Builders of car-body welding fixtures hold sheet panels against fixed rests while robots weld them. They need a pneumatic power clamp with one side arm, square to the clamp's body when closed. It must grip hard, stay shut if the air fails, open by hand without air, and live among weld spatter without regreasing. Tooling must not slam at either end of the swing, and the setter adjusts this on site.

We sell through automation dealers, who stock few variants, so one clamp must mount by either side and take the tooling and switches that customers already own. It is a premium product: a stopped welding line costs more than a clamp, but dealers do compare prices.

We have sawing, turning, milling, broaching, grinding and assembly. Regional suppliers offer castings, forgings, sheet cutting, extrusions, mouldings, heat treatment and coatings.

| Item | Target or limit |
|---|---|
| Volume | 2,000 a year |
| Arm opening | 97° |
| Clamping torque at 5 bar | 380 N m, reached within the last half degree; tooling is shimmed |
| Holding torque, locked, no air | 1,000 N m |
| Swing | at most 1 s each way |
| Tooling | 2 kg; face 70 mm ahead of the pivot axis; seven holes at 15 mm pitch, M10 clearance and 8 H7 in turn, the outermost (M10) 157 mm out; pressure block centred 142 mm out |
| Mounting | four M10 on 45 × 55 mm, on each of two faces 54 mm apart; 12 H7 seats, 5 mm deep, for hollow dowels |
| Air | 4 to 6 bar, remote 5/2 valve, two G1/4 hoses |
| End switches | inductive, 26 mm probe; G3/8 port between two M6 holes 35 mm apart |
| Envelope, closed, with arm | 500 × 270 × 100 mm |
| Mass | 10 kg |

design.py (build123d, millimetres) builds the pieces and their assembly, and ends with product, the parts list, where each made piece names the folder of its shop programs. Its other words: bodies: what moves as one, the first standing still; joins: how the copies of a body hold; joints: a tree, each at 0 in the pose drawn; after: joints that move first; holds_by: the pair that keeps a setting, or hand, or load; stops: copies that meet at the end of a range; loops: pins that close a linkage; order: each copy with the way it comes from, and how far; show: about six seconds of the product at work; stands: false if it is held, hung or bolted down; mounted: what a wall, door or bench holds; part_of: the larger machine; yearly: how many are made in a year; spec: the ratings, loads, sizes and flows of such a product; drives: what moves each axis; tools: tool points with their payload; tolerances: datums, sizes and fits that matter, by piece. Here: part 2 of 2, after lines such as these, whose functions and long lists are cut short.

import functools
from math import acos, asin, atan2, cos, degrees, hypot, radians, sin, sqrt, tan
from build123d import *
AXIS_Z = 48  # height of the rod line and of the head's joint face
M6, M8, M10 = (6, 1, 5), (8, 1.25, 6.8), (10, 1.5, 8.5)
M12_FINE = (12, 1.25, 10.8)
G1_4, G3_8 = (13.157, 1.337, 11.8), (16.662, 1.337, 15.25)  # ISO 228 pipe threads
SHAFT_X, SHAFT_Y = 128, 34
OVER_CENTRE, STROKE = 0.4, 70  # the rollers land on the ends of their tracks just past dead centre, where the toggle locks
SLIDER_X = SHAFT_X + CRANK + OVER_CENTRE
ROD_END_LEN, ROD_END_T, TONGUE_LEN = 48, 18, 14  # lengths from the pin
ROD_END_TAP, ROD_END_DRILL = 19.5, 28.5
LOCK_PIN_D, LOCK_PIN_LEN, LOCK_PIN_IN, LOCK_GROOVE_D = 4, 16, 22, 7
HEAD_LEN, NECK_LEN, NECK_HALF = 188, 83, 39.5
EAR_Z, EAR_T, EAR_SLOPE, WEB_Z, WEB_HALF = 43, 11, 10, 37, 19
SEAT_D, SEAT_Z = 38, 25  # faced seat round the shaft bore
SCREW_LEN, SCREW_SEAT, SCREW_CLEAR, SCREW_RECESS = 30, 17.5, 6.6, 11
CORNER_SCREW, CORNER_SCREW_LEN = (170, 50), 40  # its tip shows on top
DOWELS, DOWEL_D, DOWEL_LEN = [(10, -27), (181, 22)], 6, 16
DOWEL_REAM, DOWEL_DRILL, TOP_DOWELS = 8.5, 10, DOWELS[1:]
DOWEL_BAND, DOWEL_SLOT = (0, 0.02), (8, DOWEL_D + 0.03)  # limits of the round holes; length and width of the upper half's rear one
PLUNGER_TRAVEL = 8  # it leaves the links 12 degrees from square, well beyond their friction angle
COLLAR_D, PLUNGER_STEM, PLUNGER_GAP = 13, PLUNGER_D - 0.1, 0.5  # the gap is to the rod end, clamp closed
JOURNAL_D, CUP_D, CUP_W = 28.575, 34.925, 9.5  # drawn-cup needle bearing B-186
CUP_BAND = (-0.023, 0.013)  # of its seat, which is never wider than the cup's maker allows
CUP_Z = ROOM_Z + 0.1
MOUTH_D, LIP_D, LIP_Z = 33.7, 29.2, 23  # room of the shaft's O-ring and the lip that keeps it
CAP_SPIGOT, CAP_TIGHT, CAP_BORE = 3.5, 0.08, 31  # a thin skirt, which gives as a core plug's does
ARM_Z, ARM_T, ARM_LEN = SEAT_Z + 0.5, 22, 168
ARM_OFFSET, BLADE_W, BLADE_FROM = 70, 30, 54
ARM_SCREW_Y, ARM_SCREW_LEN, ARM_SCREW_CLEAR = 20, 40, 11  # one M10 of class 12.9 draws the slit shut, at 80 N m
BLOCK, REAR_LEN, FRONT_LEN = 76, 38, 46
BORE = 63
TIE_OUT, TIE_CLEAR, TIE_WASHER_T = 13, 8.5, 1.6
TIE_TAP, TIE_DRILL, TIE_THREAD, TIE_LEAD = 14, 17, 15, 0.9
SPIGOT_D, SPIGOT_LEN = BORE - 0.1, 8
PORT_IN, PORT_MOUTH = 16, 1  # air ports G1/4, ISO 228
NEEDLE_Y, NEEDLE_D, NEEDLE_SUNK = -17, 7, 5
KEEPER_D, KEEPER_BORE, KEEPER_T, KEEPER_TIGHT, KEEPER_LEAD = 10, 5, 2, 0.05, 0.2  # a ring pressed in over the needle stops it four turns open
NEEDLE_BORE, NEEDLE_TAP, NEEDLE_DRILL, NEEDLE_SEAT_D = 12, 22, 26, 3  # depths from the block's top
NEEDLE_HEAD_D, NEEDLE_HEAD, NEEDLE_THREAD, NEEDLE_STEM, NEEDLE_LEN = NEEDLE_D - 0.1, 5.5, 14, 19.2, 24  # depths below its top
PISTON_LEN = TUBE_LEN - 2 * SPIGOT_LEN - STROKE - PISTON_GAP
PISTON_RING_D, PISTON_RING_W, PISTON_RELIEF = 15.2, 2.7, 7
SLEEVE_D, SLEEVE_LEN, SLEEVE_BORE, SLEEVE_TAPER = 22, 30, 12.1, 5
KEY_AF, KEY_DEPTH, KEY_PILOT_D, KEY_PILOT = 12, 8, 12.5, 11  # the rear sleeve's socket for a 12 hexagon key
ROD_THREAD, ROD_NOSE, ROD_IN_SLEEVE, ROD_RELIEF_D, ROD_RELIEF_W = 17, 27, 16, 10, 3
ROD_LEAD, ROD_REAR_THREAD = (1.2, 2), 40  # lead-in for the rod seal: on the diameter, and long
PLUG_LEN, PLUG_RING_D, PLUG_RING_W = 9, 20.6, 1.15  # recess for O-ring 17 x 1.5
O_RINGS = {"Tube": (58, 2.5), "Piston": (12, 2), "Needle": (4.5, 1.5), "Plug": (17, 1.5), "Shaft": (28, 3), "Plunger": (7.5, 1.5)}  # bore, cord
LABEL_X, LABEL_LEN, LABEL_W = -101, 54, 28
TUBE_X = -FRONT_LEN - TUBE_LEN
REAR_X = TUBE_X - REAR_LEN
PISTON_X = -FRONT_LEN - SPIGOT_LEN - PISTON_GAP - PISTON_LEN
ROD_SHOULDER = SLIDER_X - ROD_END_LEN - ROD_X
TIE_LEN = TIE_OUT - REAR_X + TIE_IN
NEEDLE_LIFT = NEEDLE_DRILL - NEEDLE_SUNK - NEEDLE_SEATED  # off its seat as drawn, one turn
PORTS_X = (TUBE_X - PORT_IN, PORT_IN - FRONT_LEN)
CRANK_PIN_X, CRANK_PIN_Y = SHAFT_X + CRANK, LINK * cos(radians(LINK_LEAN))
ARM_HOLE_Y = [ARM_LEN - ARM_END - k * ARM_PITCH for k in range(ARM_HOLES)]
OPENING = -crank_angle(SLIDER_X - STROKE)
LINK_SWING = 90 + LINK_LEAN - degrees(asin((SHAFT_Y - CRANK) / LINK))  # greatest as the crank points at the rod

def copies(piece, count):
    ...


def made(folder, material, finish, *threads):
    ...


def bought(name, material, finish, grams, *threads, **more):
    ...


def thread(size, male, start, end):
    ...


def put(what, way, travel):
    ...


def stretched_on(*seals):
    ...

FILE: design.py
def block_steps(name, k, inward):
    """Fitting out an end block; inward is the way its spigot points."""
    return [{"put": [f"{name}-1"]}, put(f"Cushion ring-{k}", inward, 20), put(f"Tube O-ring-{k}", inward, 20),
            {"group": f"needle {k}", "steps": [{"put": [f"Cushion needle-{k}"]}, put(f"Needle O-ring-{k}", BELOW, 30)]}, put(f"@needle {k}", ABOVE, 35),
            put(f"Needle keeper-{k}", ABOVE, 10),
            {"group": f"plug {k}", "steps": [{"put": [f"Switch port plug-{k}"]}, put(f"Plug O-ring-{k}", [0, 1, 0], 15)]}, put(f"@plug {k}", [0, -1, 0], 20),
            put(f"Spare port plug-{k}", [0, 1, 0], 20), put(f"Spare port plug-{k + 2}", BELOW, 20)]


def roller_steps(k):
    return [{"group": f"roller {k}", "steps": [{"put": [f"Track roller-{k}"]}, put(f"Roller bearing-{k}", ABOVE, 15)]}, put(f"@roller {k}", ABOVE, 25)]


def housing_fits(side, reamed):
    """The holes of a half that locate the other half and grip the shaft's cup; side is the sign of its z."""
    dowels = [{"at": [x, y, side * DOWEL_REAM / 2], "d": DOWEL_D, "size": list(DOWEL_BAND)} for x, y in reamed]
    return [*dowels, {"at": [SHAFT_X, SHAFT_Y, side * (CUP_Z + CUP_W / 2)], "d": CUP_D, "size": list(CUP_BAND)}]


ABOVE, BELOW, AHEAD, BEHIND = [0, 0, 1], [0, 0, -1], [1, 0, 0], [-1, 0, 0]
BLACK, BRIGHT, ALLOY = "#2b2a2d blackened steel", "steel", "aluminium"
ON_SHAFT, ON_SLIDER, ON_CRANK = [SHAFT_X, SHAFT_Y, AXIS_Z], [SLIDER_X, 0, AXIS_Z], [CRANK_PIN_X, CRANK_PIN_Y, AXIS_Z]
FORCE_PER_BAR = round(0.1 * 3.1416 * BORE ** 2 / 4)
CLAMP_TORQUE = 380
HOLDING_TORQUE = 1000  # N m, locked: 15.7 kN on each roller's 17.5 kN cup, against 6 kN when clamping
PAD_Y = ARM_HOLE_Y[1]  # middle of the user's pressure block
ON_BLADE = [SHAFT_X + ARM_OFFSET, SHAFT_Y + PAD_Y, AXIS_Z - ARM_Z - ARM_T / 2]
MOUTH_Z = AXIS_Z + BLOCK / 2 - 3
ENDS = ("rear", "front")
NEEDLE_SHUT, NEEDLE_OUT = -round(360 * NEEDLE_LIFT / M6[1]), 360 * (NEEDLE_SUNK - KEEPER_T) / M6[1]  # degrees

product = {
    "name": "Enclosed pneumatic power clamp with side arm",
    "yearly": 2000,
    "pieces": {
        "Lower housing": made("lower_housing", "steel C45", BLACK),
        "Upper housing": made("upper_housing", "steel C45", BLACK),
        "Stop block": made("stop_block", "case-hardening steel 16MnCr5", BRIGHT),
        "Shaft cap": made("shaft_cap", "free-cutting steel 11SMnPb30", "blackened steel"),
        "Release plunger": made("release_plunger", "steel C45", "blackened steel"),
        "Crank shaft": made("crank_shaft", "case-hardening steel 16MnCr5", BRIGHT),
        "Arm": made("arm", "alloy steel 42CrMo4", "#8a8784 steel"),  # quenched and tempered plate, for the flanks of its socket
        "Link": made("link", "steel C45", BRIGHT),
        "Roller pin": made("roller_pin", "bearing steel 100Cr6", BRIGHT),
        "Crank pin": made("crank_pin", "bearing steel 100Cr6", BRIGHT),
        "Pivot bush": made("pivot_bush", "bearing steel 100Cr6", "blackened steel"),
        "Track roller": made("track_roller", "bearing steel 100Cr6", BRIGHT),
        "Rod end": made("rod_end", "alloy steel 42CrMo4", "blackened steel",
                        thread(M12_FINE, False, (-ROD_END_LEN, 0, 0), (ROD_END_TAP - ROD_END_LEN, 0, 0))),
        "Piston rod": made("piston_rod", "steel C45", "chrome", thread(M12_FINE, True, (0, 0, 0), (0, 0, ROD_REAR_THREAD)),
                           thread(M12_FINE, True, (0, 0, ROD_SHOULDER + ROD_RELIEF_W), (0, 0, ROD_SHOULDER + ROD_THREAD))),
        "Piston": made("piston", "aluminium 6061-T6", ALLOY, thread(M12_FINE, False, (0, 0, 0), (0, 0, PISTON_LEN - PISTON_RELIEF))),
        "Front sleeve": made("front_sleeve", "free-cutting steel 11SMnPb30", BRIGHT),
        "Rear sleeve": made("rear_sleeve", "free-cutting steel 11SMnPb30", BRIGHT, thread(M12_FINE, False, (0, 0, 0), (0, 0, SLEEVE_LEN - KEY_PILOT))),
        "Front block": made("front_block", "aluminium 6061-T6", ALLOY, thread(M6, False, (PORT_IN, NEEDLE_Y, BLOCK / 2 - NEEDLE_BORE), (PORT_IN, NEEDLE_Y, BLOCK / 2 - NEEDLE_TAP))),
        "Rear block": made("rear_block", "aluminium 6061-T6", ALLOY, thread(M6, False, (-PORT_IN, NEEDLE_Y, BLOCK / 2 - NEEDLE_BORE), (-PORT_IN, NEEDLE_Y, BLOCK / 2 - NEEDLE_TAP))),
        "Tube": made("tube", "aluminium 6061-T6", "#17171a anodised aluminium"),
        "Tie rod": made("tie_rod", "steel C45", "blackened steel", thread(M8, True, (0, 0, 0), (0, 0, TIE_THREAD)), thread(M8, True, (0, 0, TIE_LEN - TIE_THREAD), (0, 0, TIE_LEN))),
        "Rod bush": made("rod_bush", "phosphor bronze", "bronze"),
        "Cushion needle": made("cushion_needle", "brass C360", "nickel", thread(M6, True, (0, 0, -NEEDLE_HEAD - 2), (0, 0, -NEEDLE_THREAD))),
        "Needle keeper": made("needle_keeper", "aluminium 6061-T6", ALLOY),
        "Housing screw": {"bought": f"ISO4762 M6x{SCREW_LEN}", "finish": "blackened steel"},
        "Corner screw": {"bought": f"ISO4762 M6x{CORNER_SCREW_LEN}", "finish": "#a89a5a zinc steel"},
        "Arm screw": {"bought": f"ISO4762 M10x{ARM_SCREW_LEN}", "finish": "blackened steel"},
        "Dowel": {"bought": f"ISO2338 {DOWEL_D}x{DOWEL_LEN}"},
        "Lock pin": bought(f"spring pin ISO 8752 {LOCK_PIN_D} x {LOCK_PIN_LEN}", "spring steel", "blackened steel", 1.1),
        "Tie nut": {"bought": "ISO7040 M8", "finish": "blackened steel"},
        "Tie washer": {"bought": "ISO7089 M8", "finish": "blackened steel"},
        "Needle bearing": bought("full-complement drawn-cup needle bearing B-186, 28.575 x 34.925 x 9.5", "bearing steel 100Cr6", BRIGHT, 18),
        "Thrust bearing": bought("plain thrust bearing, oil-filled sintered bronze washer 28.7 x 38.1 x 3.2", "sintered bronze", "bronze", 10),
        "Roller bearing": bought("full-complement drawn-cup needle bearing HN1412, 14 x 20 x 12, 17.5 kN static", "bearing steel 100Cr6", BRIGHT, 12),
        "Piston seal": bought("pneumatic piston lip seal NBR 63 x 53 x 4.25", "rubber NBR", "black rubber", 3),
        "Rod seal": bought("pneumatic rod lip seal, polyurethane 16 x 24 x 5.5", "TPU", "#2f7f6f plastic", 1.3),
        "Cushion ring": bought("cushioning lip ring NBR 22 x 30 x 7", "rubber NBR", "black rubber", 2),
        "Wear band": bought("split guide ring, filled PTFE 63 x 60 x 6.1", "PTFE", "#4a4038 plastic", 3.5, flexible=True),
        **{f"{use} O-ring": {"bought": f"ORING {inside}x{cord}", "material": "rubber NBR"} for use, (inside, cord) in O_RINGS.items()},
        "Switch port plug": bought("blanking plug G3/8 with hexagon socket and O-ring collar, 10 bar", "PA6-GF30", "#d81e2c plastic", 3.3,
                                   thread(G3_8, True, (0, 0, 0), (0, 0, -PLUG_LEN))),
        "Spare port plug": bought("taper pipe plug DIN 906 R1/4, sealant coated", "steel", "zinc steel", 9, thread(G1_4, True, (0, 0, 0), (0, 0, -PLUG_LEN - 1))),
        "Label": bought(f"self-adhesive film label {LABEL_LEN} x {LABEL_W}, blank", "PVC", "#3cd250 plastic", 0.3, flexible=True),
    },
    "bodies": {
        "frame": ["Lower housing-1", "Upper housing-1"],
        "piston": ["Piston rod-1", "Piston-1", "Front sleeve-1", "Rear sleeve-1", "Piston O-ring-1", *copies("Piston seal", 2), "Wear band-1",
                   "Rod end-1", "Lock pin-1", "Pivot bush-1"],
        "links": [*copies("Link", 2), "Roller pin-1", "Crank pin-1"],
        "arm": ["Crank shaft-1", "Pivot bush-2", "Arm-1", "Arm screw-1"],
        "lower roller": ["Track roller-1", "Roller bearing-1"],
        "upper roller": ["Track roller-2", "Roller bearing-2"],
        "plunger": ["Release plunger-1", "Plunger O-ring-1"],
        **{f"{end} needle": [f"Cushion needle-{k}", f"Needle O-ring-{k}"] for k, end in enumerate(ENDS, 1)},
    },
    # The housing screws, tie rods, rod end, piston and rear sleeve go on with threadlocker; only their threads are listed
    "joins": [
        *[[pin_copy, link_copy, "press"] for pin_copy in ("Roller pin-1", "Crank pin-1") for link_copy in copies("Link", 2)],
        ["Pivot bush-1", "Rod end-1", "press"], ["Pivot bush-2", "Crank shaft-1", "press"], ["Lock pin-1", "Rod end-1", "press"],
        ["Needle bearing-1", "Lower housing-1", "press"], ["Needle bearing-2", "Upper housing-1", "press"],
        *[[dowel_copy, "Lower housing-1", "press"] for dowel_copy in copies("Dowel", 2)],
        *[[f"Roller bearing-{k}", f"Track roller-{k}", "press"] for k in (1, 2)],
        *[[f"Needle keeper-{k}", f"{end.title()} block-1", "press"] for k, end in enumerate(ENDS, 1)],
        ["Arm-1", "Crank shaft-1", "clamp"], ["Shaft cap-1", "Upper housing-1", "press"], ["Label-1", "Tube-1", "glue"],
    ],
    "joints": [
        {"name": "stroke", "type": "slide", "on": "frame", "moves": "piston", "at": [PISTON_X, 0, AXIS_Z], "axis": AHEAD, "range": [-STROKE, 0]},
        {"name": "toggle", "type": "hinge", "on": "piston", "moves": "links", "at": ON_SLIDER, "axis": ABOVE, "range": [-round(LINK_SWING + 0.1, 1), 0]},
        {"name": "swing", "type": "hinge", "on": "frame", "moves": "arm", "at": ON_SHAFT, "axis": ABOVE, "range": [-round(OPENING + 0.1, 1), 0]},
        {"name": "lower roller", "type": "hinge", "on": "links", "moves": "lower roller", "at": ON_SLIDER, "axis": ABOVE},
        {"name": "upper roller", "type": "hinge", "on": "links", "moves": "upper roller", "at": ON_SLIDER, "axis": ABOVE},
        {"name": "release", "type": "slide", "on": "frame", "moves": "plunger", "at": [HEAD_LEN, 0, AXIS_Z], "axis": AHEAD, "range": [-PLUNGER_TRAVEL, 0],
         "after": {"stroke": PLUNGER_GAP - PLUNGER_TRAVEL}, "holds_by": ["Plunger O-ring-1", "Lower housing-1"]},
        *[{"name": f"{end} cushion", "type": "screw", "on": "frame", "moves": f"{end} needle", "at": [x, NEEDLE_Y, MOUTH_Z], "axis": ABOVE, "pitch": M6[1],
           "range": [NEEDLE_SHUT, NEEDLE_OUT], "holds_by": [f"Needle O-ring-{k}", f"{end.title()} block-1"]}
          for k, (end, x) in enumerate(zip(ENDS, PORTS_X), 1)],
    ],
    "loops": [{"between": ["links", "arm"], "at": ON_CRANK, "axis": ABOVE}],
    "stops": [
        {"joint": "swing", "at": 0, "between": ["Crank shaft-1", "Stop block-1"]},
        {"joint": "stroke", "at": 0, "between": ["Track roller-1", "Lower housing-1"]},
        {"joint": "stroke", "at": -STROKE, "between": ["Piston-1", "Rear block-1"]},
        {"joint": "release", "at": 0, "between": ["Release plunger-1", "Lower housing-1"]},
        {"joint": "release", "at": -PLUNGER_TRAVEL, "between": ["Release plunger-1", "Upper housing-1"]},
        *[{"joint": f"{end} cushion", "at": NEEDLE_SHUT, "between": [f"Cushion needle-{k}", f"{end.title()} block-1"]} for k, end in enumerate(ENDS, 1)],
        *[{"joint": f"{end} cushion", "at": NEEDLE_OUT, "between": [f"Cushion needle-{k}", f"Needle keeper-{k}"]} for k, end in enumerate(ENDS, 1)],
    ],
    # Supply: air at 4 to 6 bar from the fixture's 5/2 valve; the rear G1/4 port closes the clamp, the front one opens it.
    # It has no electrics: the user's end-of-stroke switches (10 to 30 V) take the places of the two red plugs.
    "drives": [{"joint": "stroke", "by": ["Tube-1", "Piston-1"], "rated": 5 * FORCE_PER_BAR, "peak": 6 * FORCE_PER_BAR, "speed": 140}],
    "tools": [{"on": "Arm-1", "at": ON_BLADE, "payload_kg": 2}],
    # Linkage, bearings and seals are greased for life as they go in; the grease is left out
    "order": [
        {"put": ["Lower housing-1"]},
        put("Shaft O-ring-1", ABOVE, 30), put("Needle bearing-1", ABOVE, 30),
        put([*copies("Dowel", 2), "Thrust bearing-1"], ABOVE, 25),
        *roller_steps(1),  # it waits in the corner of its track for the pin
        {"group": "linkage", "steps": [
            {"put": ["Link-1"]}, put(["Roller pin-1", "Crank pin-1"], ABOVE, 25),
            {"group": "rod", "steps": [{"put": ["Rod end-1"]}, put("Pivot bush-1", ABOVE, 20), put("Piston rod-1", BEHIND, 35), put("Lock pin-1", ABOVE, 25)]},
            put("@rod", ABOVE, 35),
            {"group": "crank", "steps": [{"put": ["Crank shaft-1"]}, put("Pivot bush-2", ABOVE, 20)]},
            put("@crank", ABOVE, 70), put("Link-2", ABOVE, 20)]},
        put("@linkage", ABOVE, 55), put("Thrust bearing-2", ABOVE, 20),
        put("Stop block-1", ABOVE, 25),  # its grade is tried and changed while the head is still open
        {"group": "plunger", "steps": [{"put": ["Release plunger-1"]}, stretched_on("Plunger O-ring-1")]},
        put("@plunger", ABOVE, 30), *roller_steps(2),
        {"group": "upper half", "steps": [{"put": ["Upper housing-1"]}, put("Needle bearing-2", BELOW, 25), put("Shaft cap-1", ABOVE, 10)]},
        put("@upper half", ABOVE, 30),
        put("Housing screw-1", ABOVE, 45), put([*copies("Housing screw", 5)[1:], "Corner screw-1"], BELOW, 50),
        {"group": "front end", "steps": [*block_steps("Front block", 2, BEHIND), put("Rod seal-1", AHEAD, 25), put("Rod bush-1", AHEAD, 20)]},
        put("@front end", BEHIND, 115), put("Front sleeve-1", BEHIND, 80),
        {"group": "piston", "steps": [{"put": ["Piston-1"]}, put("Piston O-ring-1", AHEAD, 10), stretched_on(*copies("Piston seal", 2), "Wear band-1")]},
        put("@piston", BEHIND, 50), put("Rear sleeve-1", BEHIND, 20), put("Tube-1", BEHIND, 75),
        {"group": "rear end", "steps": block_steps("Rear block", 1, AHEAD)},
        put("@rear end", BEHIND, 15),
        put(copies("Tie rod", 4), BEHIND, 220), put(copies("Tie washer", 4), BEHIND, 15), put(copies("Tie nut", 4), BEHIND, 15),
        put("Arm-1", BELOW, 25), put("Arm screw-1", BEHIND, 45),
        put("Label-1", ABOVE, 15),
    ],
    "show": [{"move": {"stroke": -STROKE}, "seconds": 1.6}, {"move": {"stroke": 0}, "seconds": 1.4},
             {"move": {"stroke": -STROKE}, "seconds": 1.4}, {"move": {"stroke": 0}, "seconds": 1.6}],
    "stands": False,
    "mounted": ["Upper housing-1"],  # by the four M10 holes of its pad and their hollow dowels; the lower half has the same pad
    "part_of": "welding fixture",
    "tolerances": {"Lower housing": {"features": housing_fits(-1, DOWELS)},
                   "Upper housing": {"features": [*housing_fits(1, TOP_DOWELS), {"at": [SHAFT_X, SHAFT_Y, SEAT_Z - CAP_SPIGOT / 2], "d": MOUTH_D, "size": "JS8"}]}},  # the cap's seat
    "spec": {
        "grams": 8500,
        "size": [SHAFT_X + ARM_OFFSET + BLADE_W - REAR_X + TIE_OUT, NECK_HALF + SHAFT_Y + ARM_LEN, EAR_Z + ARM_Z + ARM_T],
        "mates": [["Rear block-1", "G1/4"], ["Front block-1", "G1/4"], ["Upper housing-1", "M10"], ["Lower housing-1", "M10"]],
        "work": [{"drive": "stroke", "by": "fluid", "out": "swing", "travel": round(OPENING), "rated": 5 * FORCE_PER_BAR}],
        "loads": [{"in": "Tube-1", "bar": 6},
                  *[{"on": "Arm-1", "newtons": round(1000 * torque / PAD_Y), "way": AHEAD, "at": ON_BLADE} for torque in (CLAMP_TORQUE, HOLDING_TORQUE)]],
        "flows": [{"of": "air", "bar": 6, "in": [PORTS_X[0], 0, MOUTH_Z], "out": [PISTON_X - 10, 0, AXIS_Z + 22], "bore": 8},
                  {"of": "air", "bar": 6, "in": [PORTS_X[1], 0, MOUTH_Z], "out": [PISTON_X + PISTON_LEN - 10, 0, AXIS_Z + 22], "open": {"stroke": -STROKE / 2}, "bore": 8},
                  *[{"of": "air", "bar": 6, "in": [inside, 0, AXIS_Z + 22], "out": [x, 0, MOUTH_Z],  # what leaves a cushion passes its needle
                     "open": {"stroke": stroke, f"{end} cushion": 720}, "shut": {"stroke": stroke, f"{end} cushion": NEEDLE_SHUT}}
                    for end, x, stroke, inside in zip(ENDS, PORTS_X, (10 - STROKE, -10), (TUBE_X + SPIGOT_LEN + 5, -FRONT_LEN - SPIGOT_LEN - 5))]],
    },
}
